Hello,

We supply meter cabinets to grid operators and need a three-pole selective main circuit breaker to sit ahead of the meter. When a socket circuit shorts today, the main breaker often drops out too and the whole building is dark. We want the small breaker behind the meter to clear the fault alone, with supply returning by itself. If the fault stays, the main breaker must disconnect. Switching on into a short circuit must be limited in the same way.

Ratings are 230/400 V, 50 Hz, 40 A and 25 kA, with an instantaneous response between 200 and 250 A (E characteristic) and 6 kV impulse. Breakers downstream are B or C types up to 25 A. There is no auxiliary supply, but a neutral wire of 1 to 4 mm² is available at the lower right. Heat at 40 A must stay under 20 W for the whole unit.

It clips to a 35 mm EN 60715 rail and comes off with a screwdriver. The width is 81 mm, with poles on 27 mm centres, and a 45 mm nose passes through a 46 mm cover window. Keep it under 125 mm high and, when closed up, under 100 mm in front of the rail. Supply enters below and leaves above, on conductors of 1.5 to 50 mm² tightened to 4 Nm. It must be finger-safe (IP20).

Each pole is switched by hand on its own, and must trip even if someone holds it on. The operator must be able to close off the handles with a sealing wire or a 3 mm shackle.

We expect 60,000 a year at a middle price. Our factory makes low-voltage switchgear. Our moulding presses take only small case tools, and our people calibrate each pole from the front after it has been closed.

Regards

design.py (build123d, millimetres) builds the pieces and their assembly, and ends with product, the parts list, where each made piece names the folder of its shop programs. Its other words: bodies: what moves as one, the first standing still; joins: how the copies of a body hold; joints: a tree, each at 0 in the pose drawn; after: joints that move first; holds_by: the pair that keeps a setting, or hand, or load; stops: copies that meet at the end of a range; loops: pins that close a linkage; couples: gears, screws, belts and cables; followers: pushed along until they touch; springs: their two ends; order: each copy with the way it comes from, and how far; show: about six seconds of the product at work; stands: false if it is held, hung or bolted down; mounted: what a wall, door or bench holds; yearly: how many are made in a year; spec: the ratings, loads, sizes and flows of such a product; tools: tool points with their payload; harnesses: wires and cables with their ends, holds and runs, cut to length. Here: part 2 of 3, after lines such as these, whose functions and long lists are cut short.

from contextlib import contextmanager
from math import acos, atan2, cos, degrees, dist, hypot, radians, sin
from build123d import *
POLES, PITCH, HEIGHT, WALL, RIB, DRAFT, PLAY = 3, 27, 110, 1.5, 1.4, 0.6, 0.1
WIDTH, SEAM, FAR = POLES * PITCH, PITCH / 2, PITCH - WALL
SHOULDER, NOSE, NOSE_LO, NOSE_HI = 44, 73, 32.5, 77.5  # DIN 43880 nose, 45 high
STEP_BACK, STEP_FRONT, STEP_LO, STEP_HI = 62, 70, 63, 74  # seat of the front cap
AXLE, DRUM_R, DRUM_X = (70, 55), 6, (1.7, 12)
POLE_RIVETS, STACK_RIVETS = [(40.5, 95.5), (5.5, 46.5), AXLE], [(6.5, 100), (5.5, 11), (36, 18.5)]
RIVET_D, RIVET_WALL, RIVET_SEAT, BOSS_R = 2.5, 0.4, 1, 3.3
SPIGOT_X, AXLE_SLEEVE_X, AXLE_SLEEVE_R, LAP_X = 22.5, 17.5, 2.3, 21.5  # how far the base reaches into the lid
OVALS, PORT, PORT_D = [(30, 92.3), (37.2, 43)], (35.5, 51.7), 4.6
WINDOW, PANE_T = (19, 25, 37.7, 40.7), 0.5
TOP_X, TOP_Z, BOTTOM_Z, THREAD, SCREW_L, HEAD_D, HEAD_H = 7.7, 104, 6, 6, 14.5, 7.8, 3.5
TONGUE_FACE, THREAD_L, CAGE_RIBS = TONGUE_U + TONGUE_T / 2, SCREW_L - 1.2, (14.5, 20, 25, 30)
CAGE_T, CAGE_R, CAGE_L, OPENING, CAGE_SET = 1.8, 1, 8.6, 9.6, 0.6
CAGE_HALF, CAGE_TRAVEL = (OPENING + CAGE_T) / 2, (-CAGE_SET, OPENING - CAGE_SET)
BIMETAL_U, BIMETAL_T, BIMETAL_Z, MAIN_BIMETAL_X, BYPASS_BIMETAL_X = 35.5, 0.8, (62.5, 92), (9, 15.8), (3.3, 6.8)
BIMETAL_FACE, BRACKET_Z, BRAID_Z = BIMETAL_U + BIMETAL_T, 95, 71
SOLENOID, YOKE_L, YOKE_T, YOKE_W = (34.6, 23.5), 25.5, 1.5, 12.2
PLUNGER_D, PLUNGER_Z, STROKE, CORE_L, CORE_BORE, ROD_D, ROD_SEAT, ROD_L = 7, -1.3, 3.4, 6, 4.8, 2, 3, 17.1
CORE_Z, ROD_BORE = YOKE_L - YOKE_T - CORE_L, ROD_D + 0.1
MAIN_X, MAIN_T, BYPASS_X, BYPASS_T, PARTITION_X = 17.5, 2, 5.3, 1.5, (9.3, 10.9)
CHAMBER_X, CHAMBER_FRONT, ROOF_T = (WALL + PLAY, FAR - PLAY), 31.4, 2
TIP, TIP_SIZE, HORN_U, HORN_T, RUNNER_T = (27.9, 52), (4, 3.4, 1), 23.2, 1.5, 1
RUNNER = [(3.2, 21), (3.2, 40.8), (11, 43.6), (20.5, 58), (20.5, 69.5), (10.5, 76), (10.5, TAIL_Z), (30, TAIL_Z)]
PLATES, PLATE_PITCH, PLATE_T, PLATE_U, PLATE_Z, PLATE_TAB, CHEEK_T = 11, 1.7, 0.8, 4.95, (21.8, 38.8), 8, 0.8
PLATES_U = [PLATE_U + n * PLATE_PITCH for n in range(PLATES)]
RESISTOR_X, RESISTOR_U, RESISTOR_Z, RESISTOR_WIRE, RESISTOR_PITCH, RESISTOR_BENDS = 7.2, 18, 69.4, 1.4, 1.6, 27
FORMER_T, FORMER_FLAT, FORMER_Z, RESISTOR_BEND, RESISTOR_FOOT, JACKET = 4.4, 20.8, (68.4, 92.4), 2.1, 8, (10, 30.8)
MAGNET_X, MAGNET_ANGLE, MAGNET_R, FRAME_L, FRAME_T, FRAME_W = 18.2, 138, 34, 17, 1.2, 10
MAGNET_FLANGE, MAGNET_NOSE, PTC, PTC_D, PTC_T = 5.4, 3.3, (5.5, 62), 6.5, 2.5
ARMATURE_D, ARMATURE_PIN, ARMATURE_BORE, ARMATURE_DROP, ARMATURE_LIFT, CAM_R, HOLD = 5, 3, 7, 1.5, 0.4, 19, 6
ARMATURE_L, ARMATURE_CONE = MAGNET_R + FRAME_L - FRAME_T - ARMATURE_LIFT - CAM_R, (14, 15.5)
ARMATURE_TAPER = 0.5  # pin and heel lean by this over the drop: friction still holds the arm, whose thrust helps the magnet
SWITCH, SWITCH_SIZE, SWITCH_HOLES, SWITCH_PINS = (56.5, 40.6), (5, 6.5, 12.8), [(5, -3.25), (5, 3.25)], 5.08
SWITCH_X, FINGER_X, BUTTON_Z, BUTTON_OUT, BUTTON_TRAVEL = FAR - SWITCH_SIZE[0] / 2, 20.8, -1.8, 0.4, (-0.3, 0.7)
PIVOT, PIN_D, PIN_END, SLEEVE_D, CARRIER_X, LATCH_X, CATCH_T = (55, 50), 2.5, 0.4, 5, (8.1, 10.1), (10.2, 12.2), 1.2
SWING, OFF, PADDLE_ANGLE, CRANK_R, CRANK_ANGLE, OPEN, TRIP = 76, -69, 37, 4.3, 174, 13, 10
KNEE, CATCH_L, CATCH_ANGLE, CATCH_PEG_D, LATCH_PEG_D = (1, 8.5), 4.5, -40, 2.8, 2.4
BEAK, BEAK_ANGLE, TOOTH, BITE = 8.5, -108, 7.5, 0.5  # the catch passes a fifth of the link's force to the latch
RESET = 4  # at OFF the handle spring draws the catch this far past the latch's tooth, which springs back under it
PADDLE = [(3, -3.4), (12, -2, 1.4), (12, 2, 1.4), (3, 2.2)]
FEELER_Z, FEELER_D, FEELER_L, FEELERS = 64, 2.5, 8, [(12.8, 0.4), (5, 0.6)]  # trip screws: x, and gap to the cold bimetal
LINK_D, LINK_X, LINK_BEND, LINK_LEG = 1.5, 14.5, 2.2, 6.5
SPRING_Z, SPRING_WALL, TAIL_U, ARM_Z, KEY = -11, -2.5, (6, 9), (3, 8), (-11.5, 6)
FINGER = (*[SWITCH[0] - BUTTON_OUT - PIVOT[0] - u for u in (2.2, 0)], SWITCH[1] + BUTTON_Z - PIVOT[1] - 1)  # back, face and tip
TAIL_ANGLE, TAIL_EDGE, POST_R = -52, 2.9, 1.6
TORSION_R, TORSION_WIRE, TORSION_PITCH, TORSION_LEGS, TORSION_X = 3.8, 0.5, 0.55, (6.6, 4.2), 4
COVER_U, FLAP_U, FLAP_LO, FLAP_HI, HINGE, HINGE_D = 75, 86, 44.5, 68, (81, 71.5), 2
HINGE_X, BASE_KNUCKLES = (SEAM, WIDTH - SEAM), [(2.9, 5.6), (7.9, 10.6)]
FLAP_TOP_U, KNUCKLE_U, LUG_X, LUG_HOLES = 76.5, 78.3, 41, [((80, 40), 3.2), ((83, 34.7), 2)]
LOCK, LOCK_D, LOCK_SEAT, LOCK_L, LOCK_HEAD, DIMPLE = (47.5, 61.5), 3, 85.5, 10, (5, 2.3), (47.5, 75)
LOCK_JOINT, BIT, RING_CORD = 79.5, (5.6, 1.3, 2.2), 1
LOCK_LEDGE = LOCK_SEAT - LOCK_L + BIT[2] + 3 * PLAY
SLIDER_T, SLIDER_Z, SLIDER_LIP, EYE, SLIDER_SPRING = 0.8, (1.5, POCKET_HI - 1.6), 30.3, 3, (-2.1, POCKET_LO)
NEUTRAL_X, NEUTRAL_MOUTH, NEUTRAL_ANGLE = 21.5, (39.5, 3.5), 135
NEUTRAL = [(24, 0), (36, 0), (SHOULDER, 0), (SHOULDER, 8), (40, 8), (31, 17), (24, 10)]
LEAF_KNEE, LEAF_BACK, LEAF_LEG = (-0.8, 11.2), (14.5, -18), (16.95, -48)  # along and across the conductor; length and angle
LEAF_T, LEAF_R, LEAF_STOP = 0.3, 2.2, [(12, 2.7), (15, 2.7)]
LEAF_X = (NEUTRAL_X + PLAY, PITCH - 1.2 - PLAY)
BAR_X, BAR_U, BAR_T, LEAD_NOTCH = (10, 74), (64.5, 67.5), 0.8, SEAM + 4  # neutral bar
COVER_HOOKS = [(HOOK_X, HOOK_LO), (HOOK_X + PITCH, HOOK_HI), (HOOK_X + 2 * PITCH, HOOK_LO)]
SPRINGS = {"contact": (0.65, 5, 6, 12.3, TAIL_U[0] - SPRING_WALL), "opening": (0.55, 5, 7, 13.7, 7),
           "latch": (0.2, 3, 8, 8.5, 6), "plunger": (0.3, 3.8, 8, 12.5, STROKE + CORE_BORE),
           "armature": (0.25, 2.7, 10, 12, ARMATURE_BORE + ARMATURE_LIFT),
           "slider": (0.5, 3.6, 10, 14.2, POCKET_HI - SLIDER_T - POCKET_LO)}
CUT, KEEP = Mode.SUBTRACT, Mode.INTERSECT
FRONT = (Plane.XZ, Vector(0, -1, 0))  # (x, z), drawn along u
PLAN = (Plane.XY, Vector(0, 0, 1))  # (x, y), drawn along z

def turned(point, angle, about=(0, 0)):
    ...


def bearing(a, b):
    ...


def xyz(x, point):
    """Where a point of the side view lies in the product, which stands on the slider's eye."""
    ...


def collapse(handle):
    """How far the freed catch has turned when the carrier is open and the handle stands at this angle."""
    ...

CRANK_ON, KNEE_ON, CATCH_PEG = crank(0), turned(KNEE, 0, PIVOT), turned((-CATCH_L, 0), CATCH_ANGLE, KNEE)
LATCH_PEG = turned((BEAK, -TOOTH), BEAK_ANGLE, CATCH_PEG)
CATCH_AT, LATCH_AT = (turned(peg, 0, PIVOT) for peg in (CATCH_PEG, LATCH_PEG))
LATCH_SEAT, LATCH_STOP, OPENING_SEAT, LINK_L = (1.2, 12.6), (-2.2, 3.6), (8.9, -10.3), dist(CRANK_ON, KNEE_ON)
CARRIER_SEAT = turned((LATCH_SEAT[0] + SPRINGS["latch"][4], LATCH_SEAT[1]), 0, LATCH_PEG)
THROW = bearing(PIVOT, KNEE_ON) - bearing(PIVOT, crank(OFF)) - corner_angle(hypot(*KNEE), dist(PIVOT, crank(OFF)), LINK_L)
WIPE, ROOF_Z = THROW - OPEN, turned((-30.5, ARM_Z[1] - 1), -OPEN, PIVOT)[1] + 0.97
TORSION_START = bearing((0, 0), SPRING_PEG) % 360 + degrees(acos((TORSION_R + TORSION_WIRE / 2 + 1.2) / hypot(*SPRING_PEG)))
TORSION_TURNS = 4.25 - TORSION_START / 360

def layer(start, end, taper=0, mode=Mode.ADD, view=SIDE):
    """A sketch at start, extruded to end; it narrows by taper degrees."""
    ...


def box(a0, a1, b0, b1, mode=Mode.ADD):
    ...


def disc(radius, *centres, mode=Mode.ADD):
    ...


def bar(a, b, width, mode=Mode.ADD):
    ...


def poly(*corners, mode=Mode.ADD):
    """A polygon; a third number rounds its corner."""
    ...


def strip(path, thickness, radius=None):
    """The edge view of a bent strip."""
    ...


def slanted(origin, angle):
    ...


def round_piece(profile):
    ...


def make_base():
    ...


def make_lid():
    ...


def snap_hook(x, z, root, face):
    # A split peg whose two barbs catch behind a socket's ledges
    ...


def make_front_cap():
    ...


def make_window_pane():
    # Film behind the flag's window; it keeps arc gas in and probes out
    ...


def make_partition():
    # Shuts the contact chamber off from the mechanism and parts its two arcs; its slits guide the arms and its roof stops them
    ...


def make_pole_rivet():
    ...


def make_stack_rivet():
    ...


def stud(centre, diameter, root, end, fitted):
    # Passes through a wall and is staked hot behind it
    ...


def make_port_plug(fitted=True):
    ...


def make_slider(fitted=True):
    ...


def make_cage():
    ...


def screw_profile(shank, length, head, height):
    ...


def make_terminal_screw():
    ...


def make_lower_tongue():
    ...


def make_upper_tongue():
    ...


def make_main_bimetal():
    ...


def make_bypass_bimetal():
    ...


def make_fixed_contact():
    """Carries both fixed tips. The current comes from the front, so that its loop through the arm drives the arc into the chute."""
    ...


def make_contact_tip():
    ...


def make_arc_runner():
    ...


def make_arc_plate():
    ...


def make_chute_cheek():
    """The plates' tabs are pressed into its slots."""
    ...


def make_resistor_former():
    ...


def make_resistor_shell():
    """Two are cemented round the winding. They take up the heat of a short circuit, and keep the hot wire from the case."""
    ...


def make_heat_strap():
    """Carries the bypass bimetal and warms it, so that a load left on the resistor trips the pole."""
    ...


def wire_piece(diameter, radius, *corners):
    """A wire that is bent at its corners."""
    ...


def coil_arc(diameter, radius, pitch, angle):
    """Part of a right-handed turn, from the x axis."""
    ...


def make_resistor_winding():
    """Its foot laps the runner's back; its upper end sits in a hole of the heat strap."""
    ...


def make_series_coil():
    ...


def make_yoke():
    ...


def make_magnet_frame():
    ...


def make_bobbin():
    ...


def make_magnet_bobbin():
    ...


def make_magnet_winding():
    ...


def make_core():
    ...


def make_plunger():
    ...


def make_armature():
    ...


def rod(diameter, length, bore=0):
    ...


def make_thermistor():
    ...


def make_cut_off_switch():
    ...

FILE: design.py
def make_switch_button():
    with BuildPart() as button:
        with layer(-1.45, 1.45):
            poly((2, -0.6), (2, 0.6), (-BUTTON_OUT, 0.6, 0.4), (-BUTTON_OUT, -0.6, 0.4))
    return button.part


def make_push_rod():
    return rod(ROD_D, ROD_L)


def make_spring(kind):
    wire, outer, _, _, fitted = SPRINGS[kind]
    return rod(outer, fitted, outer - 2 * wire)


# ---------------------------------------------------------------- handle

def make_handle():
    left, right = DRUM_X
    with BuildPart() as handle:
        for end in (left, SEAM - 0.2):
            with layer(right, end, DRAFT), slanted((0, 0), PADDLE_ANGLE):
                poly(*PADDLE)
        with layer(right, SEAM, mode=CUT):  # the paddle overhangs the cheek
            Circle(DRUM_R + 0.3)
        with layer(right, left, DRAFT):
            Circle(DRUM_R)
            box(-1, NOSE - WALL - AXLE[0] + PLAY, -8, 0)  # stop lug
        with layer(left, TORSION_X + 0.4, mode=CUT):  # room for the return spring
            Circle(4.5)
            box(-7, 1.8, -9, TORSION_R + TORSION_WIRE / 2)
        with layer(right, 7, DRAFT, CUT):  # cored
            Circle(4.8)
            Circle(3.5, mode=CUT)
            with slanted((0, 0), CRANK_ANGLE):
                box(0, DRUM_R, -2.1, 2.1, CUT)
        with layer(TORSION_X, right, DRAFT, CUT):
            Circle(AXLE_SLEEVE_R + PLAY)
        with layer(left, right, mode=CUT):
            disc(LINK_D / 2 + 0.05, turned((CRANK_R, 0), CRANK_ANGLE))
    return handle.part


def make_handle_spring():
    # Wound about z; the fixed leg leaves the coil on the x axis
    angle, top = 360 * TORSION_TURNS, TORSION_TURNS * TORSION_PITCH
    with BuildPart() as spring:
        add(wire_piece(TORSION_WIRE, 0, (TORSION_R, -TORSION_LEGS[0], 0), (TORSION_R, 0, 0)))
        with Locations(*[Location((0, 0, n * top / 8), n * angle / 8) for n in range(8)]):
            add(coil_arc(TORSION_WIRE, TORSION_R, TORSION_PITCH, angle / 8))
        add(wire_piece(TORSION_WIRE, 0, *[(*turned((TORSION_R, leg), angle), top) for leg in (0, TORSION_LEGS[1])]))
    return spring.part


# ---------------------------------------------------------------- mechanism behind the handle

def make_link():
    return wire_piece(LINK_D, LINK_BEND, (-LINK_LEG, 0, 0), (0, 0, 0), (0, -LINK_L, 0), (-LINK_LEG, -LINK_L, 0))


def make_pivot_pin():
    with BuildPart() as pin:
        add(rod(PIN_D, FAR - WALL))
        chamfer(pin.edges().filter_by(GeomType.CIRCLE), 0.25)
    return pin.part


def make_carrier(fitted=True):
    left, right = CARRIER_X
    post, slack = turned((10.8, TAIL_EDGE + POST_R), TAIL_ANGLE + WIPE), degrees(2 * PLAY / CATCH_L)
    with BuildPart() as carrier:
        with layer(left, right):
            poly((-4.7, -14.7), (0, -14.7), (OPENING_SEAT[0], -13), (OPENING_SEAT[0], -7.5), (12, -5.5), (11, -3), (4.5, 1), (4, 11),
                 (-3, 21.3), (-6.1, 21.3), (-6.1, 15), (-7.4, 10.5), (-15.6, 10.5, 1), (-15.6, 3.5, 1), (-9, 1), (-4.7, -5))
            disc(POST_R + 0.2, post)
            with Locations(OPENING_SEAT):
                box(0, 2, -1.4, 1.4)
            with Locations(CARRIER_SEAT):
                box(-2, 0, -1.9, 1.9, CUT)
            with BuildLine(mode=Mode.PRIVATE) as swing:  # the link's end runs in this slot, whose ends stop the catch
                CenterArc(CATCH_PEG, CATCH_L, CATCH_ANGLE + collapse(0) + slack, RESET - collapse(0) - 2 * slack)
            SlotArc(swing.wire(), LINK_D + 4 * PLAY, mode=CUT)
        for root, arm, thickness, way in ((left, BYPASS_X, BYPASS_T, -1), (right, MAIN_X, MAIN_T, 1)):
            with layer(root, arm + way * 2.3, DRAFT):  # seat of a contact spring
                box(SPRING_WALL - 2, SPRING_WALL + 1, SPRING_Z - 3.6, SPRING_Z + 3.6)
                box(SPRING_WALL + 0.03, 0, SPRING_Z - 2.7, SPRING_Z + 2.7, CUT)
            with layer(root, arm + way * 0.3, DRAFT):  # post that lifts the arm; it ends well short of the flag
                disc(POST_R + 0.02, post)
            with layer(root, arm - way * (thickness / 2 + PLAY), DRAFT):
                Circle(3.5)
        with layer(BYPASS_X - BYPASS_T / 2 - PLAY, MAIN_X + MAIN_T / 2 - PLAY):
            Circle(SLEEVE_D / 2)
        with layer(right, LATCH_X[1]):  # the latch's stop and spring seat
            disc(1, turned(LATCH_STOP, 0, LATCH_PEG))
            with Locations(CARRIER_SEAT):
                box(-0.9, 1.8, -2.8, 2.8)
                box(-2, 0, -1.9, 1.9, CUT)
                box(-1.5, 0, -0.7, 0.7)
        stud(CATCH_PEG, CATCH_PEG_D, right, LATCH_X[0] + CATCH_T + PLAY, fitted)
        stud(LATCH_PEG, LATCH_PEG_D, right, LATCH_X[1] + PLAY, fitted)
        with layer(0, PITCH, mode=CUT):
            Circle(PIN_D / 2 + PLAY)
    return carrier.part


def make_catch():
    """Hardened. With the link it makes a knee that is nearly straight, and stays so while its beak rests on the latch."""
    knee = turned((CATCH_L, 0), CATCH_ANGLE)
    with BuildPart() as catch:
        with layer(0, CATCH_T):
            Circle(3.1)
            bar((0, 0), knee, 4.8)
            poly((0, 0), turned((BEAK + BITE / 2, 0), BEAK_ANGLE), turned((BEAK - 0.1, 1.6), BEAK_ANGLE), knee)
            Circle((CATCH_PEG_D + PLAY) / 2, mode=CUT)
            disc((LINK_D + PLAY) / 2, knee, mode=CUT)
    return catch.part


def make_latch(tapped=True):
    half, feeler = LATCH_SEAT[0], FEELER_Z - LATCH_AT[1]
    with BuildPart() as latch:
        with layer(*LATCH_X):
            Circle(2.3)
            with slanted((0, 0), BEAK_ANGLE + 90):  # tooth; the beak slides back along its top
                poly((0, -2), (TOOTH, -1.6), (TOOTH, BITE / 2), (0, BITE / 2))
            box(-half, half, 0, LATCH_SEAT[1] + 1.8)
            with Locations(LATCH_SEAT):
                box(0, 1.5, -0.7, 0.7)
            bar((0, 0), turned((3.8, 0), 2 * bearing((0, 0), LATCH_STOP) - 90 + TRIP), 2 * half)  # meets the stop when tripped
            Circle(LATCH_PEG_D / 2 + PLAY, mode=CUT)
        for end in (FEELERS[0][0] + FEELER_D, FEELERS[1][0] - FEELER_D):  # trip bar
            with layer(LATCH_MID, end, DRAFT):
                box(-2, 2, feeler - 2.4, feeler + 2.4)
        if tapped:
            with layer(-3, 3, mode=CUT, view=FRONT):
                disc(FEELER_D / 2, *[(x, feeler) for x, _ in FEELERS])
    return latch.part


def make_trip_screw():
    """Each bimetal pushes one. It is set under current in the riveted pole and locked with lacquer, before the front cap goes on."""
    with BuildPart() as screw:
        with layer(0, -FEELER_L, view=PLAN):
            Circle(FEELER_D / 2)
        chamfer(screw.edges().sort_by(Axis.Z)[0], 0.3)
        with layer(0, -2, mode=CUT, view=PLAN):
            RegularPolygon(0.65, 6, major_radius=False)
    return screw.part


def sector(radius, start, end):
    far = 2 * radius
    with BuildSketch(mode=Mode.PRIVATE) as wedge:
        poly((0, 0), turned((far, 0), start), turned((far, 0), end))
        Circle(radius, mode=KEEP)
    add(wedge.sketch)


def heel():
    """The tooth that stands beside the armature's pin while the arm is held open."""
    with BuildSketch(mode=Mode.PRIVATE) as tooth:
        with slanted((0, 0), MAGNET_ANGLE + HOLD):
            poly((0, -4.5), (CAM_R, -4.5), (CAM_R, -ARMATURE_PIN / 2), (CAM_R - 2 * ARMATURE_DROP, 2 * ARMATURE_TAPER - ARMATURE_PIN / 2), (0, 0))
        Circle(CAM_R, mode=KEEP)
    add(tooth.sketch)


def arm(thickness, main):
    low, high = ARM_Z
    with BuildPart() as piece:
        with layer(-thickness / 2, thickness / 2):
            Circle(5)
            poly((0, -2.5), (0, 3.5), (-10, 6.5), (-25, 6.5), (-28, high), (-31.5, high, 1), (-31.5, 5.5, 1), (-29, low), (-10, low))
            poly((-1.5, -3), (TAIL_U[0], SPRING_Z + 2.8), (TAIL_U[0], SPRING_Z - 2.7), (TAIL_U[1], SPRING_Z - 2.2, 1),
                 *[turned((reach, TAIL_EDGE), TAIL_ANGLE) for reach in (13, 0)])
            box(TAIL_U[0] - 2, TAIL_U[0], SPRING_Z - 1.2, SPRING_Z + 1.2)
            if main:
                heel()
                sector(CAM_R - ARMATURE_DROP - 0.3, MAGNET_ANGLE - 5, 162)
                poly((0, low), (0, high, 1), (-16, high - 1), (-28, high), (-28, 5))
                disc(1, KEY, mode=CUT)
            Circle(SLEEVE_D / 2 + PLAY, mode=CUT)
    return piece.part


def make_main_arm():
    return arm(MAIN_T, True)


def make_bypass_arm():
    return arm(BYPASS_T, False)


def make_flag():
    """Pegged to the main arm. Its lower field shows when the contact is shut, the upper one, printed green, when it is open."""
    left, face, low = MAIN_X + MAIN_T / 2, NOSE - WALL - PANE_T - 0.4 - PIVOT[0], WINDOW[2] - PIVOT[1]
    with BuildPart() as flag:
        with layer(left, left + RIB):
            bar((0, 0), KEY, 3.6)
            poly((1, -2), (5, -8), (face - 0.5, low + 1.5), (face - 1, low + 5), (2, 2))  # screens the arm from the switch's neutral pin
        with layer(left, FAR - 0.2, DRAFT):
            fields = [turned((face - 2.5, low + 3.4), OPEN), (face, low + 3.1), (face, low)]
            poly(*fields, *[(u - 1.1, z) for u, z in fields[::-1]])
        with layer(left, 22.8):
            Circle(3)
        for end, top in ((22.8, 0), (24.5, FINGER[2] + 3)):  # presses the cut-off switch as the contact shuts
            with layer(FINGER_X, end):
                box(*FINGER, top)
        with layer(left, left - MAIN_T + 0.2):
            disc(1.04, KEY)
        with layer(left, FAR, mode=CUT):
            Circle(PIN_D / 2 + PLAY)
    return flag.part


# ---------------------------------------------------------------- neutral terminal

def corner_insert(outline):
    with layer(NEUTRAL_X, PITCH, DRAFT):
        poly(*outline)
        offset(amount=-0.05, kind=Kind.INTERSECTION)


def make_blank_plug():
    with BuildPart() as plug:
        corner_insert(NEUTRAL[:1] + NEUTRAL[2:])
        with layer(PITCH - 1.2, NEUTRAL_X, -DRAFT, CUT):  # cored
            poly(*NEUTRAL[:1], *NEUTRAL[2:])
            offset(amount=-RIB, kind=Kind.INTERSECTION)
    return plug.part


def make_neutral_block():
    back = [turned((reach, LEAF_T / 2 - 0.02), LEAF_BACK[1], LEAF_KNEE) for reach in (15, 7.7)]
    half = (LEAF_BACK[1] - LEAF_LEG[1]) / 2
    loop = turned(((LEAF_R + LEAF_T / 2) / sin(radians(half)), 0), LEAF_BACK[1] - half, LEAF_KNEE)
    with BuildPart() as block:
        corner_insert(NEUTRAL[:2] + NEUTRAL[3:])
        with layer(PITCH - 1.2, NEUTRAL_X, -DRAFT, CUT), slanted(NEUTRAL_MOUTH, NEUTRAL_ANGLE):  # clamp room
            poly((1.2, -2.3), (14.4, -2.3), *back, (5.7, 8.9), (4.2, 7.4), (4.2, 1.3), (1.2, 1.3))
            disc(LEAF_R - 0.3, loop, mode=CUT)
            bar(*LEAF_STOP, RIB, CUT)  # stops the leaf before the release blade overbends it
        with layer(PITCH - 1.8, NEUTRAL_X, -DRAFT, CUT), slanted(NEUTRAL_MOUTH, NEUTRAL_ANGLE):
            box(-1, 5, -1.5, 1.4)  # conductor, to 4 mm2
            box(-1, 5, 2.3, 3.3)  # the release blade meets the middle of the leaf's leg
    return block.part


LEAF = [turned((LEAF_BACK[0], 0), LEAF_BACK[1], LEAF_KNEE), LEAF_KNEE, turned((LEAF_LEG[0], 0), LEAF_LEG[1], LEAF_KNEE)]
LEAF_PATH = [turned(point, NEUTRAL_ANGLE) for point in LEAF]


def make_neutral_leaf():
    with BuildPart() as leaf:
        with layer(*LEAF_X):
            strip(LEAF_PATH, LEAF_T, LEAF_R)
    return leaf.part


def flat_bar(length, width):
    with BuildPart() as piece:
        with layer(0, BAR_T, view=PLAN):
            RectangleRounded(length, width, 0.5, align=Align.MIN)
    return piece.part


def make_neutral_contact():
    return flat_bar(LEAF_X[1] - LEAF_X[0], 13)


def make_neutral_bar():
    return flat_bar(BAR_X[1] - BAR_X[0], BAR_U[1] - BAR_U[0])


# ---------------------------------------------------------------- cover

def round_off(corner, radius, way):
    """The scrap outside a rounded corner; way points from the corner into the piece."""
    centre = (corner[0] + way[0] * radius, corner[1] + way[1] * radius)
    box(centre[0], corner[0] - way[0], centre[1], corner[1] - way[1])
    disc(radius, centre, mode=CUT)


def keyhole(width, wall=0):
    with Locations((LOCK[0], LOCK[1] - 0.6)):
        RectangleRounded(width + 0.4 + 2 * wall, BIT[0] + 1.8 + 2 * wall, 0.4 + wall)


def make_cover_base():
    hu, hz = HINGE
    with BuildPart() as cover:
        with layer(NOSE, COVER_U, view=FRONT):
            poly((SEAM + 1.2, FLAP_LO), (LUG_X - 3, FLAP_LO), (LUG_X - 3, 36), (LUG_X + 2, 36), (LUG_X + 2, FLAP_LO), (WIDTH, FLAP_LO),
                 (WIDTH, NOSE_HI), (SEAM, NOSE_HI), (SEAM, 64), (SEAM + 1.2, 64))
            for n in (1, 2):
                box(n * PITCH - 0.2, n * PITCH + SEAM + 1.2, 47.5, 64, CUT)
            for x in HINGE_X:
                box(x + BASE_KNUCKLES[0][1], x + BASE_KNUCKLES[1][0], hz, NOSE_HI, CUT)
        with layer(COVER_U, hu + 4.2, DRAFT, view=FRONT):
            for x in HINGE_X:
                for a, b in BASE_KNUCKLES:
                    box(x + a, x + b, hz - 4.2, hz + 4.9)
        with layer(COVER_U, 83.5, DRAFT, view=FRONT):  # sealing lug
            box(LUG_X - 2.4, LUG_X - 0.2, 36, FLAP_LO - 1)
        for corner, radius, way in (((hu + 4.2, hz + 4.9), 4.2, (-1, -1)), ((hu + 4.2, hz - 4.2), 4.2, (-1, 1)), ((83.5, 36), 3, (-1, 1))):
            with layer(0, WIDTH, mode=CUT):
                round_off(corner, radius, way)
        with layer(COVER_U, LOCK_JOINT, DRAFT, view=FRONT):
            keyhole(BIT[0], RIB)
            box(0, WIDTH, LOCK[1] + 2.6, NOSE_HI, CUT)  # the flap's wall swings past here
        with layer(NOSE, LOCK_LEDGE, -DRAFT, CUT, FRONT):  # the lock bolt's bit turns behind two ledges
            keyhole(BIT[0])
        with layer(LOCK_LEDGE, LOCK_JOINT, mode=CUT, view=FRONT):
            keyhole(LOCK_D)
        for start, end, taper in ((NOSE, LOCK_JOINT - 1, 0), (LOCK_JOINT - 1, LOCK_JOINT, 20)):
            with layer(start, end, taper, view=FRONT), Locations(LOCK):  # stops the bit at both ends of its quarter turn
                box(-3.3, -BIT[1] / 2 - 0.02, BIT[1] / 2 + 0.02, 2.5)
        with layer(NOSE, LOCK_JOINT, mode=CUT, view=FRONT):
            disc(LOCK_D / 2 + 0.15, LOCK)
        with layer(COVER_U - 0.4, COVER_U, mode=CUT, view=FRONT):  # round dimple with a pip
            disc(2, DIMPLE)
            disc(0.7, DIMPLE, mode=CUT)
        with layer(0, WIDTH, mode=CUT):
            disc(HINGE_D / 2 + PLAY, HINGE)
            disc(LUG_HOLES[0][1] / 2, LUG_HOLES[0][0])
        for x, z in COVER_HOOKS:
            snap_hook(x, z, NOSE, COVER_U)
    return cover.part


def make_flap():
    top, inside = HINGE[1] + 5, FLAP_U - WALL
    with BuildPart() as flap:
        with layer(COVER_U, FLAP_U, DRAFT, view=FRONT):
            box(0, WIDTH, FLAP_LO, FLAP_HI)
        fillet(flap.edges().filter_by(Axis.X).group_by(Axis.Y)[0].sort_by(Axis.Z)[-1], 1.5)
        with layer(NOSE + 0.3, COVER_U, view=FRONT):  # left of the cover base the walls reach down to the nose
            box(0, SEAM - 0.3, FLAP_LO, FLAP_HI)
        with layer(inside, NOSE, -DRAFT, CUT, FRONT):
            box(1.4, WIDTH - 1.4, FLAP_LO + WALL, FLAP_HI - WALL)
        with layer(1.2, WIDTH, mode=CUT):
            box(NOSE, FLAP_TOP_U, FLAP_HI - 3, FLAP_HI + 1)
        with layer(0, 2, mode=CUT):
            disc(DRUM_R + 0.4, AXLE)
        with layer(KNUCKLE_U, FLAP_U, DRAFT, view=FRONT):
            for x in HINGE_X:
                box(x, x + SEAM - 0.04, FLAP_HI - 1.3, top)
        with layer(FLAP_TOP_U - 1, FLAP_U, -DRAFT, CUT, FRONT):
            for x in HINGE_X:
                for a, b in BASE_KNUCKLES:
                    box(x + a - 0.15, x + b + 0.15, FLAP_HI - 2.2, top + 1)
        with layer(KNUCKLE_U, FLAP_U, -DRAFT, CUT, FRONT):  # a slot over each handle
            for n in range(POLES):
                box(n * PITCH + 5.8, n * PITCH + 7.8, FLAP_HI - 3.2, FLAP_HI + 1)
        with layer(FLAP_TOP_U, FLAP_U, DRAFT, view=FRONT):  # sealing lug
            box(LUG_X, LUG_X + 2, 37, FLAP_LO + 1)
        with layer(80.5, FLAP_U, DRAFT, view=FRONT):
            box(LUG_X + 0.04, LUG_X + 1.96, 32, 38)
        with layer(inside, 80, DRAFT, view=FRONT):
            box(LUG_X, LUG_X + RIB, FLAP_LO + 1, 57)
        for corner, radius, way in (((FLAP_U, top), 5, (-1, -1)), ((FLAP_U, 32), 2.8, (-1, 1))):
            with layer(0, WIDTH, mode=CUT):
                round_off(corner, radius, way)
        with layer(FLAP_U, FLAP_U + 1, view=FRONT), Locations(LOCK):  # lock pad and boss
            RectangleRounded(11.5, 9, 1)
        with layer(FLAP_U + 1, FLAP_U + 2, 30, view=FRONT):
            disc(4.2, LOCK)
        with layer(inside, LOCK_JOINT + PLAY, DRAFT, view=FRONT):
            disc(3.5, LOCK)
        with layer(LOCK_SEAT, FLAP_U + 2, mode=CUT, view=FRONT):
            disc(2.7, LOCK)
        with layer(LOCK_JOINT, LOCK_SEAT, mode=CUT, view=FRONT):
            disc(LOCK_D / 2 + PLAY, LOCK)
        with layer(LOCK_JOINT, LOCK_JOINT + 1.6, mode=CUT, view=FRONT):  # squeezes the friction ring by a fifth
            disc(LOCK_D / 2 + 0.8 * RING_CORD, LOCK)
        with layer(0, WIDTH, mode=CUT):
            disc((HINGE_D + PLAY) / 2, HINGE)
            for centre, diameter in LUG_HOLES:
                disc(diameter / 2, centre)
    return flap.part


def make_hinge_pin():
    return rod(HINGE_D, SEAM - 0.4)


def make_lock_bolt(fitted=True):
    top = LOCK_L + LOCK_HEAD[1]
    with BuildPart() as bolt:
        add(round_piece(screw_profile(LOCK_D, LOCK_L, *LOCK_HEAD)))
        with layer(top, top - 1, mode=CUT, view=PLAN):
            Rectangle(LOCK_HEAD[0] + 1, 0.8)
        if fitted:  # its end is pinched flat into a bit, which also keeps it in the flap
            with layer(0, BIT[2], mode=CUT, view=PLAN):
                Circle(LOCK_D)
            with layer(0, BIT[2], view=PLAN):
                SlotOverall(*BIT[:2], rotation=90)
    return bolt.part


def make_friction_ring():
    with BuildPart() as ring:
        Torus((LOCK_D + RING_CORD) / 2, RING_CORD / 2)
    return ring.part


# ---------------------------------------------------------------- assembly

def at(x, point=(0, 0)):
    return Pos(*xyz(x, point))


def heading(angle):
    return (0, -cos(radians(angle)), sin(radians(angle)))


def along(x, point, angle):
    """Points a piece's z along an angle of the side view."""
    return Location(Plane(xyz(x, point), x_dir=(1, 0, 0), z_dir=heading(angle)))


def crosswise(x, point):
    return at(x, point) * Rot(0, 90, 0)


def each_pole(piece, *places):
    return [Pos(n * PITCH, 0, 0) * place * piece for place in places for n in range(POLES)]


def on_magnet(radius, aside=0):
    return turned((radius, aside), MAGNET_ANGLE, PIVOT)


def on_solenoid(height):
    return (SOLENOID[0], SOLENOID[1] + height)


def by_pivot(*point):
    return turned(point, 0, PIVOT)


TERMINALS = [(SEAM, (TONGUE_FACE, BOTTOM_Z)), (TOP_X, (TONGUE_FACE, TOP_Z))]
ARMS_X, LATCH_MID, CARRIER_MID = (MAIN_X, BYPASS_X), sum(LATCH_X) / 2, sum(CARRIER_X) / 2
LATCH_SPRING, BUTTON, LAST = turned(LATCH_SEAT, 0, LATCH_AT), turned((0, BUTTON_Z), 0, SWITCH), WIDTH - PITCH

if __name__ == "__main__":
    solenoid, magnet = at(MAIN_X, SOLENOID), along(MAGNET_X, on_magnet(MAGNET_R), MAGNET_ANGLE)
    resistor, tip = at(RESISTOR_X, (RESISTOR_U, 0)), make_contact_tip()
    torsion = Location(Plane(xyz(TORSION_X, AXLE), x_dir=heading(TORSION_START), z_dir=(-1, 0, 0)))
    stack_rivet, blank_plug, hinge_pin = make_stack_rivet(), make_blank_plug(), make_hinge_pin()
    assembly = Compound(children=[
        *each_pole(make_base(), at(0)),  # Base
        *each_pole(make_lid(), at(0)),  # Lid
        *each_pole(make_partition(), at(0)),  # Partition
        *each_pole(make_window_pane(), at(sum(WINDOW[:2]) / 2, (NOSE - WALL, sum(WINDOW[2:]) / 2))),  # Window pane
        *each_pole(make_port_plug(), at(0, PORT)),  # Port plug
        *each_pole(make_pole_rivet(), *[crosswise(RIVET_SEAT, p) for p in POLE_RIVETS]),  # Pole rivet
        *[crosswise(RIVET_SEAT, p) * stack_rivet for p in STACK_RIVETS],  # Stack rivet
        *each_pole(make_cage(), *[at(*t) * Pos(Y=-CAGE_SET) for t in TERMINALS]),  # Cage
        *each_pole(make_terminal_screw(), *[along(*t, 0) * Rot(0, 0, 45) for t in TERMINALS]),  # Terminal screw
        *each_pole(make_lower_tongue(), at(0)),  # Lower tongue
        *each_pole(make_upper_tongue(), at(0)),  # Upper tongue
        *each_pole(make_main_bimetal(), at(MAIN_BIMETAL_X[0], (BIMETAL_U, BIMETAL_Z[0]))),  # Main bimetal
        *each_pole(make_bypass_bimetal(), at(BYPASS_BIMETAL_X[0], (BIMETAL_U, BIMETAL_Z[0]))),  # Bypass bimetal
        *each_pole(make_fixed_contact(), at(0)),  # Fixed contact
        *each_pole(tip, *[at(x, TIP) * Rot(flip, 0, 0) for flip in (180, 0) for x in ARMS_X]),  # Contact tip
        *each_pole(make_arc_runner(), at(0)),  # Arc runner
        *each_pole(make_arc_plate(), *[at(0, (u, 0)) for u in PLATES_U]),  # Arc plate
        *each_pole(make_chute_cheek(), at(CHAMBER_X[0]), at(CHAMBER_X[1] - CHEEK_T)),  # Chute cheek
        *each_pole(make_resistor_former(), resistor),  # Resistor former
        *each_pole(make_resistor_winding(), resistor * Pos(Z=RESISTOR_Z)),  # Resistor winding
        *each_pole(make_resistor_shell(), *[resistor * Pos(Z=sum(FORMER_Z) / 2) * Rot(0, turn, 0) for turn in (0, 180)]),  # Resistor shell
        *each_pole(make_heat_strap(), at(0)),  # Heat strap
        *each_pole(make_series_coil(), solenoid),  # Series coil
        *each_pole(make_yoke(), solenoid),  # Yoke
        *each_pole(make_bobbin(), solenoid),  # Bobbin
        *each_pole(make_core(), solenoid * Pos(Z=CORE_Z)),  # Core
        *each_pole(make_plunger(), solenoid * Pos(Z=PLUNGER_Z)),  # Plunger
        *each_pole(make_push_rod(), solenoid * Pos(Z=CORE_Z - STROKE - ROD_SEAT)),  # Push rod
        *each_pole(make_spring("plunger"), solenoid * Pos(Z=CORE_Z - STROKE)),  # Plunger spring
        *each_pole(make_magnet_frame(), magnet),  # Magnet frame
        *each_pole(make_magnet_bobbin(), magnet),  # Magnet bobbin
        *each_pole(make_magnet_winding(), magnet),  # Magnet winding
        *each_pole(make_thermistor(), crosswise(FAR - PTC_T, PTC)),  # Thermistor
        *each_pole(make_cut_off_switch(), at(SWITCH_X, SWITCH)),  # Cut-off switch
        *each_pole(make_switch_button(), at(SWITCH_X, BUTTON)),  # Switch button
        *each_pole(make_armature(), magnet * Pos(Z=CAM_R - MAGNET_R)),  # Armature
        *each_pole(make_spring("armature"), magnet * Pos(Z=CAM_R - MAGNET_R + ARMATURE_L - ARMATURE_BORE)),  # Armature spring
        *each_pole(make_handle(), at(0, AXLE)),  # Handle
        *each_pole(make_handle_spring(), torsion),  # Handle spring
        *each_pole(make_link(), at(LINK_X, KNEE_ON) * Rot(-bearing(KNEE_ON, CRANK_ON), 0, 0)),  # Link
        *each_pole(make_pivot_pin(), crosswise(WALL, PIVOT)),  # Pivot pin
        *each_pole(make_carrier(), at(0, PIVOT)),  # Carrier
        *each_pole(make_latch(), at(0, LATCH_AT)),  # Latch
        *each_pole(make_catch(), at(LATCH_X[0], CATCH_AT)),  # Catch
        *each_pole(make_trip_screw(), *[along(x, (BIMETAL_FACE + gap + FEELER_L, FEELER_Z), 0) for x, gap in FEELERS]),  # Trip screw
        *each_pole(make_spring("latch"), along(LATCH_MID, LATCH_SPRING, 0)),  # Latch spring
        *each_pole(make_main_arm(), at(MAIN_X, PIVOT)),  # Main arm
        *each_pole(make_bypass_arm(), at(BYPASS_X, PIVOT)),  # Bypass arm
        *each_pole(make_flag(), at(0, PIVOT)),  # Flag
        *each_pole(make_spring("contact"), *[along(x, by_pivot(SPRING_WALL, SPRING_Z), 0) for x in ARMS_X]),  # Contact spring
        *each_pole(make_spring("opening"), along(CARRIER_MID, by_pivot(*OPENING_SEAT), 0)),  # Opening spring
        *[at(n * PITCH) * blank_plug for n in range(POLES - 1)],  # Blank plug
        at(LAST) * make_neutral_block(),  # Neutral block-1
        at(LAST, NEUTRAL_MOUTH) * make_neutral_leaf(),  # Neutral leaf-1
        along(LAST + LEAF_X[0], turned((14.3, -2.3), NEUTRAL_ANGLE, NEUTRAL_MOUTH), NEUTRAL_ANGLE + 90) * make_neutral_contact(),  # Neutral contact-1
        at(BAR_X[0], (BAR_U[1], STEP_HI)) * make_neutral_bar(),  # Neutral bar-1
        at(0) * make_front_cap(),  # Front cap-1
        at(WIDTH / 2) * make_slider(),  # Slider-1
        at(WIDTH / 2, SLIDER_SPRING) * make_spring("slider"),  # Slider spring-1
        at(0) * make_cover_base(),  # Cover base-1
        at(0) * make_flap(),  # Flap-1
        *[crosswise(x + 0.2, HINGE) * hinge_pin for x in HINGE_X],  # Hinge pin
        along(LOCK[0], (LOCK_SEAT - LOCK_L, LOCK[1]), 0) * Rot(0, 0, 90) * make_lock_bolt(),  # Lock bolt-1
        along(LOCK[0], (LOCK_JOINT + 1.1, LOCK[1]), 0) * make_friction_ring(),  # Friction ring-1
    ])


# ---------------------------------------------------------------- product

def made(material, finish, *names, **more):
    return {name: {"folder": name.lower().replace(" ", "_"), "material": material, "finish": finish, **more} for name in names}


def put(way, travel, *copies, **more):
    return {"put": list(copies), "from": way, "travel": travel, **more}


def hinge(name, on, point, span, **more):
    return {"name": name, "type": "hinge", "on": on, "moves": name, "at": point, "axis": LEFT, "range": span, **more}


def slide(name, point, axis, span, **more):
    return {"name": name, "type": "slide", "on": "case", "moves": name, "at": point, "axis": axis, "range": span, **more}


def stop(joint, value, *between):
    return {"joint": joint, "at": value, "between": between}


LEFT, RIGHT, AHEAD, BEHIND, DOWN, UP = (-1, 0, 0), (1, 0, 0), (0, -1, 0), (0, 1, 0), (0, 0, -1), (0, 0, 1)
NEUTRAL_WIRE, PHASE_WIRE, PULSE_AMPS, WIRE_X = "AWG28 PTFE 600 V blue", "AWG28 PTFE 600 V brown", 1.4, FAR - 0.45


def on_bar(x):
    """Soldered from above, before the front cap goes on."""
    return {"on": "Neutral bar-1", "by": "solder", "at": xyz(x, (BAR_U[1] - 0.5, STEP_HI + BAR_T + 0.45)), "out": BEHIND, "after": "Neutral bar-1"}


def dab(n, point, angle):
    """Glue that holds a lead on the wall of lid n."""
    return {"by": "glue", "on": f"Lid-{n}", "at": xyz(WIRE_X + (n - 1) * PITCH, point), "along": heading(angle)}


def dressed(*via):
    return [{"via": via, "dressed": True}]

def pole(n):
    """What pole n adds to each list of the product."""
    def c(piece, k=0):
        return f"{piece}-{n + POLES * k}"

    def p(x, point):
        return xyz(x + (n - 1) * PITCH, point)

    def spring(copy, kind, x, start, angle, first, second):
        return {"copy": copy, "from": [first, p(x, start)], "to": [second, p(x, turned((SPRINGS[kind][4], 0), angle, start))]}

    def end(piece, by, x, point, angle):
        return {"on": c(piece), "by": by, "at": p(x, point), "out": heading(angle)}

    def group(name, *steps):
        return {"group": f"{name} {n}", "steps": list(steps)}

    handle, link, carrier, catch, latch, main, bypass, plunger, armature, button = (
        f"{name} {n}" for name in ("handle", "link", "carrier", "catch", "latch", "main", "bypass", "plunger", "armature", "button"))
    screws, cages = ([f"{name} {2 * n - 1 + k}" for k in (0, 1)] for name in ("screw", "cage"))
    return {
        "bodies": [(handle, [c("Handle")]), (link, [c("Link")]), (carrier, [c("Carrier")]), (catch, [c("Catch")]),
                   (latch, [c("Latch"), c("Trip screw"), c("Trip screw", 1)]), (button, [c("Switch button")]),
                   (main, [c("Main arm"), c("Contact tip", 2), c("Flag")]), (bypass, [c("Bypass arm"), c("Contact tip", 3)]),
                   (plunger, [c("Plunger"), c("Push rod")]), (armature, [c("Armature")]),
                   *[(screws[k], [c("Terminal screw", k)]) for k in (0, 1)], *[(cages[k], [c("Cage", k)]) for k in (0, 1)]],
        "joins": [  # resistance welds; in the main and bypass paths "solder" is a silver braze between electrodes
            *[[c("Contact tip", k), c(holder), "solder"] for k, holder in enumerate(("Fixed contact", "Fixed contact", "Main arm", "Bypass arm"))],
            [c("Series coil"), c("Fixed contact"), "weld"], [c("Series coil"), c("Lower tongue"), "solder"],
            *[[c(piece), c("Heat strap"), "solder"] for piece in ("Resistor winding", "Bypass bimetal")],
            *[[c(piece), c("Upper tongue"), "solder"] for piece in ("Main bimetal", "Arc runner")], [c("Resistor winding"), c("Arc runner"), "solder"],
            # "glue" is ceramic cement at the resistor, varnish at the magnet, and epoxy elsewhere
            *[[c("Resistor winding"), copy, "glue"] for copy in (c("Resistor former"), c("Resistor shell"))],
            *[[copy, c("Resistor shell"), "glue"] for copy in (c("Resistor shell", 1), c("Heat strap"))],
            *[[c(piece), c("Magnet bobbin"), "glue"] for piece in ("Magnet winding", "Magnet frame")],
            *[[c(piece), c("Lid"), "glue"] for piece in ("Thermistor", "Cut-off switch", "Window pane")], [c("Push rod"), c("Plunger"), "glue"],
            [c("Magnet frame"), c("Lid"), "press"], [c("Port plug"), c("Base"), "stake"],
            *[[c("Arc plate", k), c("Chute cheek", side), "press"] for k in range(PLATES) for side in (0, 1)],
            [c("Flag"), c("Main arm"), "press"],  # the lid keeps it on its peg
            *[[c("Pole rivet", k), c(shell), "stake"] for k in range(len(POLE_RIVETS)) for shell in ("Base", "Lid")]],
        "joints": [
            hinge(handle, "case", p(7, AXLE), [OFF, 0], after={catch: 0}),
            {"name": link, "type": "hinge", "on": handle, "moves": link, "at": p(10, CRANK_ON), "axis": LEFT},
            hinge(carrier, "case", p(CARRIER_MID, PIVOT), [-THROW, 0.8], after={catch: 0}),
            hinge(catch, carrier, p(LATCH_MID, CATCH_AT), [collapse(0), RESET], holds_by=[c("Catch"), c("Latch")],
                  after={latch: -TRIP, handle: 0}),  # trips with the handle held
            hinge(latch, carrier, p(LATCH_MID, LATCH_AT), [-TRIP, 0]),
            hinge(main, "case", p(MAIN_X, PIVOT), [-OPEN, 0]),
            hinge(bypass, "case", p(BYPASS_X, PIVOT), [-OPEN, 0]),
            slide(plunger, p(MAIN_X, on_solenoid(6)), UP, [0, STROKE]),
            slide(armature, p(MAGNET_X, on_magnet(MAGNET_R + 6)), heading(MAGNET_ANGLE), [-ARMATURE_DROP, ARMATURE_LIFT],
                  after={handle: OFF, catch: 0}),  # it drops whenever the main arm opens, and its coil lifts it at each closing
            slide(button, p(SWITCH_X, BUTTON), BEHIND, BUTTON_TRAVEL),
            *[{**hinge(screws[k], "case", p(*TERMINALS[k]), [360 * end for end in CAGE_TRAVEL]), "axis": BEHIND} for k in (0, 1)],
            *[slide(cages[k], p(*TERMINALS[k]), AHEAD, CAGE_TRAVEL) for k in (0, 1)]],
        "stops": [
            stop(handle, 0, c("Handle"), c("Base")), stop(handle, OFF, c("Carrier"), c("Main arm")),
            stop(catch, collapse(0), c("Link"), c("Carrier")), stop(catch, RESET, c("Link"), c("Carrier")),
            stop(latch, 0, c("Latch"), c("Carrier")), stop(latch, -TRIP, c("Latch"), c("Carrier")),
            stop(main, 0, c("Contact tip", 2), c("Contact tip")), stop(main, -OPEN, c("Main arm"), c("Partition")),
            stop(bypass, 0, c("Contact tip", 3), c("Contact tip", 1)), stop(bypass, -OPEN, c("Bypass arm"), c("Partition")),
            stop(plunger, 0, c("Plunger"), c("Base")), stop(plunger, STROKE, c("Plunger"), c("Core")),
            stop(armature, ARMATURE_LIFT, c("Armature"), c("Magnet frame")), stop(armature, -ARMATURE_DROP, c("Armature"), c("Magnet bobbin")),
            *[stop(cages[k], end, c("Cage", k), c(tongue)) for k, tongue in enumerate(("Lower tongue", "Upper tongue")) for end in CAGE_TRAVEL]],
        "loops": [{"between": [link, catch], "at": p(LATCH_MID, KNEE_ON), "axis": LEFT}],
        "couples": [{"follows": cages[k], "drive": screws[k], "ratio": 1 / 360, "between": [c("Cage", k), c("Terminal screw", k)]} for k in (0, 1)],
        "followers": [{"joint": main, "between": [c("Main arm"), c("Carrier"), c("Push rod"), c("Armature")], "toward": 1},
                      {"joint": button, "between": [c("Switch button"), c("Flag")], "toward": 1},
                      {"joint": bypass, "between": [c("Bypass arm"), c("Carrier")], "toward": 1}],
        "springs": [
            *[spring(c("Contact spring", k), "contact", ARMS_X[k], by_pivot(SPRING_WALL, SPRING_Z), 0, carrier, body) for k, body in enumerate((main, bypass))],
            spring(c("Opening spring"), "opening", CARRIER_MID, by_pivot(*OPENING_SEAT), 0, carrier, "case"),
            spring(c("Latch spring"), "latch", LATCH_MID, LATCH_SPRING, 0, latch, carrier),
            spring(c("Plunger spring"), "plunger", MAIN_X, on_solenoid(CORE_Z - STROKE), 90, plunger, "case"),
            spring(c("Armature spring"), "armature", MAGNET_X, on_magnet(CAM_R + ARMATURE_L - ARMATURE_BORE), MAGNET_ANGLE, armature, "case"),
            {"copy": c("Handle spring"), "from": ["case", p(TORSION_X, turned((TORSION_R, -TORSION_LEGS[0]), TORSION_START, AXLE))],
             "to": [handle, p(TORSION_X - TORSION_TURNS * TORSION_PITCH, turned((TORSION_R, TORSION_LEGS[1]), 90, AXLE))]}],
        "harnesses": [
            {"name": f"Main braid {n}", "after": c("Main bimetal"),  # a limp loop of 0.05 mm strands, welded on the bench
             "ends": {"a": end("Main bimetal", "weld", 14.5, (BIMETAL_FACE, BRAID_Z), 15) | {"out": (0.3, -0.92, 0.25)},
                      "b": end("Main arm", "weld", 21.6, by_pivot(-0.5, 4), 90)},
             "runs": [["a", 32, p(18.5, (46, 72.3)), p(21.3, (54, 65)), "b"]], "wires": [[f"L{n}", "a.1", "b.1", "10 mm2 bare flex braid", 40]]},
            {"name": f"Bypass braid {n}", "after": c("Bypass bimetal"),
             "ends": {"a": end("Bypass bimetal", "weld", 4.2, (BIMETAL_FACE, BRAID_Z), 30),
                      "b": end("Bypass arm", "weld", 3.6, by_pivot(-4, 3), 55)},
             "runs": [["a", 36, p(3, (46, 73.7)), p(2.7, (55.5, 64)), "b"]], "wires": [[f"L{n}", "a.1", "b.1", "1 mm2 PTFE flex brown", 0.2]]},
            # Load side, thermistor, winding, switch, neutral: the switch lies next to neutral, so the idle magnet is at phase potential
            {"name": f"Coil feed {n}", "after": c("Thermistor"),  # long enough to be welded on before the lid shuts
             "ends": {"disc": end("Thermistor", "lead", FAR - PTC_T / 2, (PTC[0], PTC[1] - PTC_D / 2), -90),
                      "load": end("Arc runner", "weld", 16, (RUNNER[3][0] - RUNNER_T / 2, 65), 180)},
             "runs": [["disc", 60, p(17, (5, 52)), p(6, (6, 56)), p(9, (9, 64)), "load"]], "wires": [[f"L{n}", "disc.1", "load.1", PHASE_WIRE, PULSE_AMPS]]},
            {"name": f"Closing coil {n}", "after": c("Thermistor"),
             "ends": {"disc": end("Thermistor", "solder", FAR - PTC_T / 2, (PTC[0], PTC[1] + PTC_D / 2), 90),
                      "start": end("Magnet winding", "lead", MAGNET_X, on_magnet(MAGNET_R + 9, 5.3), MAGNET_ANGLE + 90)},
             "holds": {"g": dab(n, (11.5, 73), 0)},
             "runs": dressed("disc", 12, p(FAR - PTC_T / 2, (PTC[0], 73)), "g",
                             14, *[p(x, on_magnet(MAGNET_R + 9, 7.9)) for x in (WIRE_X, MAGNET_X)], "start"),
             "wires": [[f"L{n}", "disc.1", "start.1", PHASE_WIRE, PULSE_AMPS]]},
            {"name": f"Coil return {n}", "after": c("Cut-off switch"),
             "ends": {"coil": end("Magnet winding", "lead", MAGNET_X, on_magnet(MAGNET_R + 4, -5.3), MAGNET_ANGLE - 90),
                      "com": end("Cut-off switch", "solder", SWITCH_X + 1.5, turned((8.5, -SWITCH_PINS), 0, SWITCH), 90)},
             "holds": {"g1": dab(n, (44, 74.3), 0), "g2": dab(n, (65.5, 62), -90)},
             "runs": dressed("coil", 19, p(22, (34, 81)), p(WIRE_X, (39, 75)), "g1", 29, p(WIRE_X, (57, 74)), p(WIRE_X, (65.5, 67)), "g2", 26, "com"),
             "wires": [[f"L{n}", "coil.1", "com.1", PHASE_WIRE, PULSE_AMPS]]},
            {"name": f"Neutral lead {n}", "after": c("Cut-off switch"),
             "ends": {"nc": end("Cut-off switch", "solder", SWITCH_X, turned((7.5, SWITCH_PINS + 0.25), 0, SWITCH), 90),
                      "bar": on_bar(SEAM + 1.2 + (n - 1) * PITCH)},
             "holds": {"g": dab(n, (64, 62), 90)},
             "runs": dressed("nc", 15, "g", 29, p(23, (64, 69)), p(15, (58, 70.5)), p(14.7, (57, 75.3)), "bar"),
             "wires": [["N", "nc.1", "bar.1", NEUTRAL_WIRE, PULSE_AMPS]]}],
        "order": [
            group("striker", {"put": [c("Plunger")]}, put(UP, 5, c("Push rod")), put(UP, 18, c("Plunger spring"))),
            group("core", {"put": [c("Bobbin")]}, put(UP, 10, c("Core"))),
            group("supply side", {"put": [c("Fixed contact")]}, put(UP, 5, c("Contact tip"), c("Contact tip", 1)), put(LEFT, 30, c("Series coil")),
                  put(DOWN, 10, c("Lower tongue")), put(DOWN, 50, f"@core {n}"), put(LEFT, 30, c("Yoke")),
                  put(DOWN, 55, f"@striker {n}"), put(DOWN, 12, c("Cage")), put(AHEAD, 22, c("Terminal screw"))),
            group("arc chute", {"put": [c("Chute cheek")]}, put(RIGHT, 5, *[c("Arc plate", k) for k in range(PLATES)]), put(RIGHT, 5, c("Chute cheek", 1))),
            group("main arm", {"put": [c("Main arm")]}, put(DOWN, 20, c("Contact tip", 2)), put(UP, 20, c("Main bimetal"))),
            group("bypass arm", {"put": [c("Bypass arm")]}, put(DOWN, 20, c("Contact tip", 3)), put(UP, 20, c("Bypass bimetal"))),
            group("resistor", {"put": [c("Resistor former")]}, put(UP, 35, c("Resistor winding")), put(DOWN, 35, c("Resistor shell")),
                  put(RIGHT, 10, c("Resistor shell", 1)), put(AHEAD, 5, c("Heat strap"))),
            group("latch", {"put": [c("Latch")]}, put(AHEAD, 15, c("Trip screw"), c("Trip screw", 1))),
            group("mechanism", {"put": [c("Carrier")]}, put(RIGHT, 12, c("Catch")), put(RIGHT, 20, f"@latch {n}"), put(RIGHT, 12, c("Latch spring")),
                  put(LEFT, 15, f"@bypass arm {n}"), put(RIGHT, 15, f"@main arm {n}"),  # each with its bimetal on its braid
                  put(LEFT, 10, c("Contact spring", 1)), put(RIGHT, 12, c("Contact spring")), put(RIGHT, 10, c("Flag")), put(UP, 60, c("Partition"))),
            group("load side", {"put": [c("Upper tongue")]}, put(DOWN, 10, c("Arc runner")), put(LEFT, 20, f"@resistor {n}"),
                  put(AHEAD, 45, f"@mechanism {n}"), put(UP, 12, c("Cage", 1)), put(AHEAD, 45, c("Terminal screw", 1))),
            group("magnet", {"put": [c("Magnet bobbin")]}, {"put": [c("Magnet winding")], "in_place": "wound"},
                  put(heading(MAGNET_ANGLE), 35, c("Armature")), put(heading(MAGNET_ANGLE), 15, c("Armature spring")), put(RIGHT, 15, c("Magnet frame"))),
            group("lid", {"put": [c("Lid")]}, put(RIGHT, 10, c("Blank plug") if n < POLES else "@neutral terminal"), put(LEFT, 20, c("Window pane")),
                  put(LEFT, 20, f"@magnet {n}"), put(LEFT, 20, c("Thermistor")), put(LEFT, 20, c("Cut-off switch"), c("Switch button"))),
            group("pole", {"put": [c("Base")]}, put(LEFT, 5, c("Port plug")),
                  *[put(RIGHT, 30, item) for item in (
                      c("Pivot pin"), c("Handle spring"), c("Handle"), f"@supply side {n}", f"@arc chute {n}", f"@load side {n}",
                      c("Link"), c("Opening spring"), f"@lid {n}")],
                  put(LEFT, 30, *[c("Pole rivet", k) for k in range(len(POLE_RIVETS))]))]}


def all_poles(key):
    return [item for n in range(POLES) for item in pole(n + 1)[key]]


def every(joint, value):
    return {f"{joint} {n + 1}": value for n in range(POLES)}


CASE, GREY, BLUE, UNLOCK = "PA6-GF30 V0", "#d9d8d8 plastic", "clear #8fd0e6", 90
product = {
    "name": "Three-pole selective main circuit breaker, E 40 A",
    "yearly": 60000,
    "pieces": {
        **made(CASE, GREY, "Base", "Lid", "Blank plug", "Neutral block"),
        **made(CASE, "white plastic", "Port plug", "Carrier", set=True),
        **made("PA6 V0", GREY, "Front cap"),
        **made(CASE, "white plastic", "Partition", "Bobbin", "Magnet bobbin"),
        **made("PPS-GF40", "brown plastic", "Latch"),
        **made("steel C45", "blackened steel", "Catch"),
        **made("PC V0", "clear", "Window pane"),
        **made(CASE, "black plastic", "Handle"),
        **made(CASE, "#a01c28 plastic", "Flag"),
        **made("PC V0", BLUE, "Cover base", "Flap", "Hinge pin"),
        **made("pultruded GRP", "white plastic", "Push rod"),
        **made("brass C260", "nickel", "Pole rivet", "Stack rivet", set=True),
        **made("structural steel S355", "zinc steel", "Slider", set=True),
        **made("steel DC01", "zinc steel", "Cage", threads=[{"male": False, "d": THREAD, "pitch": 1, "from": [0, 0, 0], "to": [0, -2 * CAGE_T, 0]}]),
        **made("steel DC01", "zinc steel", "Yoke"),
        **made("steel DC01", "tin", "Magnet frame"),
        **made("steel DC01", "nickel", "Arc plate", "Arc runner"),
        **made("bolt steel 23MnB4", "#a8946a zinc steel", "Terminal screw",
               threads=[{"male": True, "d": THREAD, "pitch": 1, "from": [0, 0, 0], "to": [0, 0, THREAD_L]}]),
        **made("cold-heading steel C10C", "nickel", "Core", "Plunger", "Armature"),
        **made("cold-heading steel C10C", "nickel", "Lock bolt", set=True),
        **made("copper ETP", "tin", "Neutral bar", "Neutral contact"),
        **made("copper ETP", "silver", "Lower tongue", "Upper tongue"),
        **made("copper ETP", "copper", "Fixed contact", "Heat strap", "Main arm", "Bypass arm", "Series coil"),
        **made("silver contact AgSnO2", "silver", "Contact tip"),
        **made("bimetal strip steel", "steel", "Main bimetal", "Bypass bimetal"),
        **made("stainless spring steel 301", "stainless steel", "Link"),
        **made("ceramic steatite", "white ceramic", "Resistor former", "Resistor shell"),
        **made("PA6 V0", "white plastic", "Chute cheek"),
        **made("nichrome", "steel", "Resistor winding"),
        **made("copper winding", "copper", "Magnet winding"),
        **made("spring steel", "steel", "Contact spring", "Opening spring", "Latch spring", "Plunger spring", "Armature spring",
               "Slider spring", "Handle spring"),
        **made("stainless spring steel 301", "stainless steel", "Neutral leaf", flexible=True),
        "Thermistor": {"bought": "PTC overload disc 6.5 x 2.5, coated, with leads, 25 ohm, 265 V", "material": "ceramic", "finish": "blue paint", "grams": 0.5},
        **{name: {"bought": "ultra-miniature snap switch 12.8 x 6.5 x 5, 250 V 3 A", "material": "PBT-GF30 V0", "finish": "black plastic", "grams": grams}
           for name, grams in (("Cut-off switch", 0.7), ("Switch button", 0.02))},
        "Trip screw": {"bought": "ISO4026 M2.5x8"},
        "Friction ring": {"bought": "O-ring 3 x 1", "material": "rubber EPDM", "finish": "black rubber", "grams": 0.01},
        "Pivot pin": {"bought": "ISO2338 2.5x24"}},
    "bodies": {"case": ["Base-1"], **dict(all_poles("bodies")), "slider": ["Slider-1"],
               "flap": ["Flap-1", "Hinge pin-1", "Hinge pin-2", "Friction ring-1"], "lock": ["Lock bolt-1"]},
    "joins": [*all_poles("joins"),
              *[[f"Stack rivet-{k}", shell, "stake"] for k in (1, 2, 3) for shell in ("Base-1", "Lid-3")],
              # Ultrasonic welds leave the wall between neutral clamp and phase terminal whole
              ["Blank plug-1", "Lid-1", "weld"], ["Blank plug-2", "Lid-2", "weld"], ["Neutral block-1", "Lid-3", "weld"],
              *[["Front cap-1", f"Lid-{n}", "press"] for n in (1, 3)],  # the cover base holds it down
              *[["Cover base-1", f"Lid-{n}", "snap"] for n in (1, 2, 3)],
              ["Hinge pin-1", "Flap-1", "glue"], ["Hinge pin-2", "Flap-1", "glue"]],  # a drop of solvent at the outer end
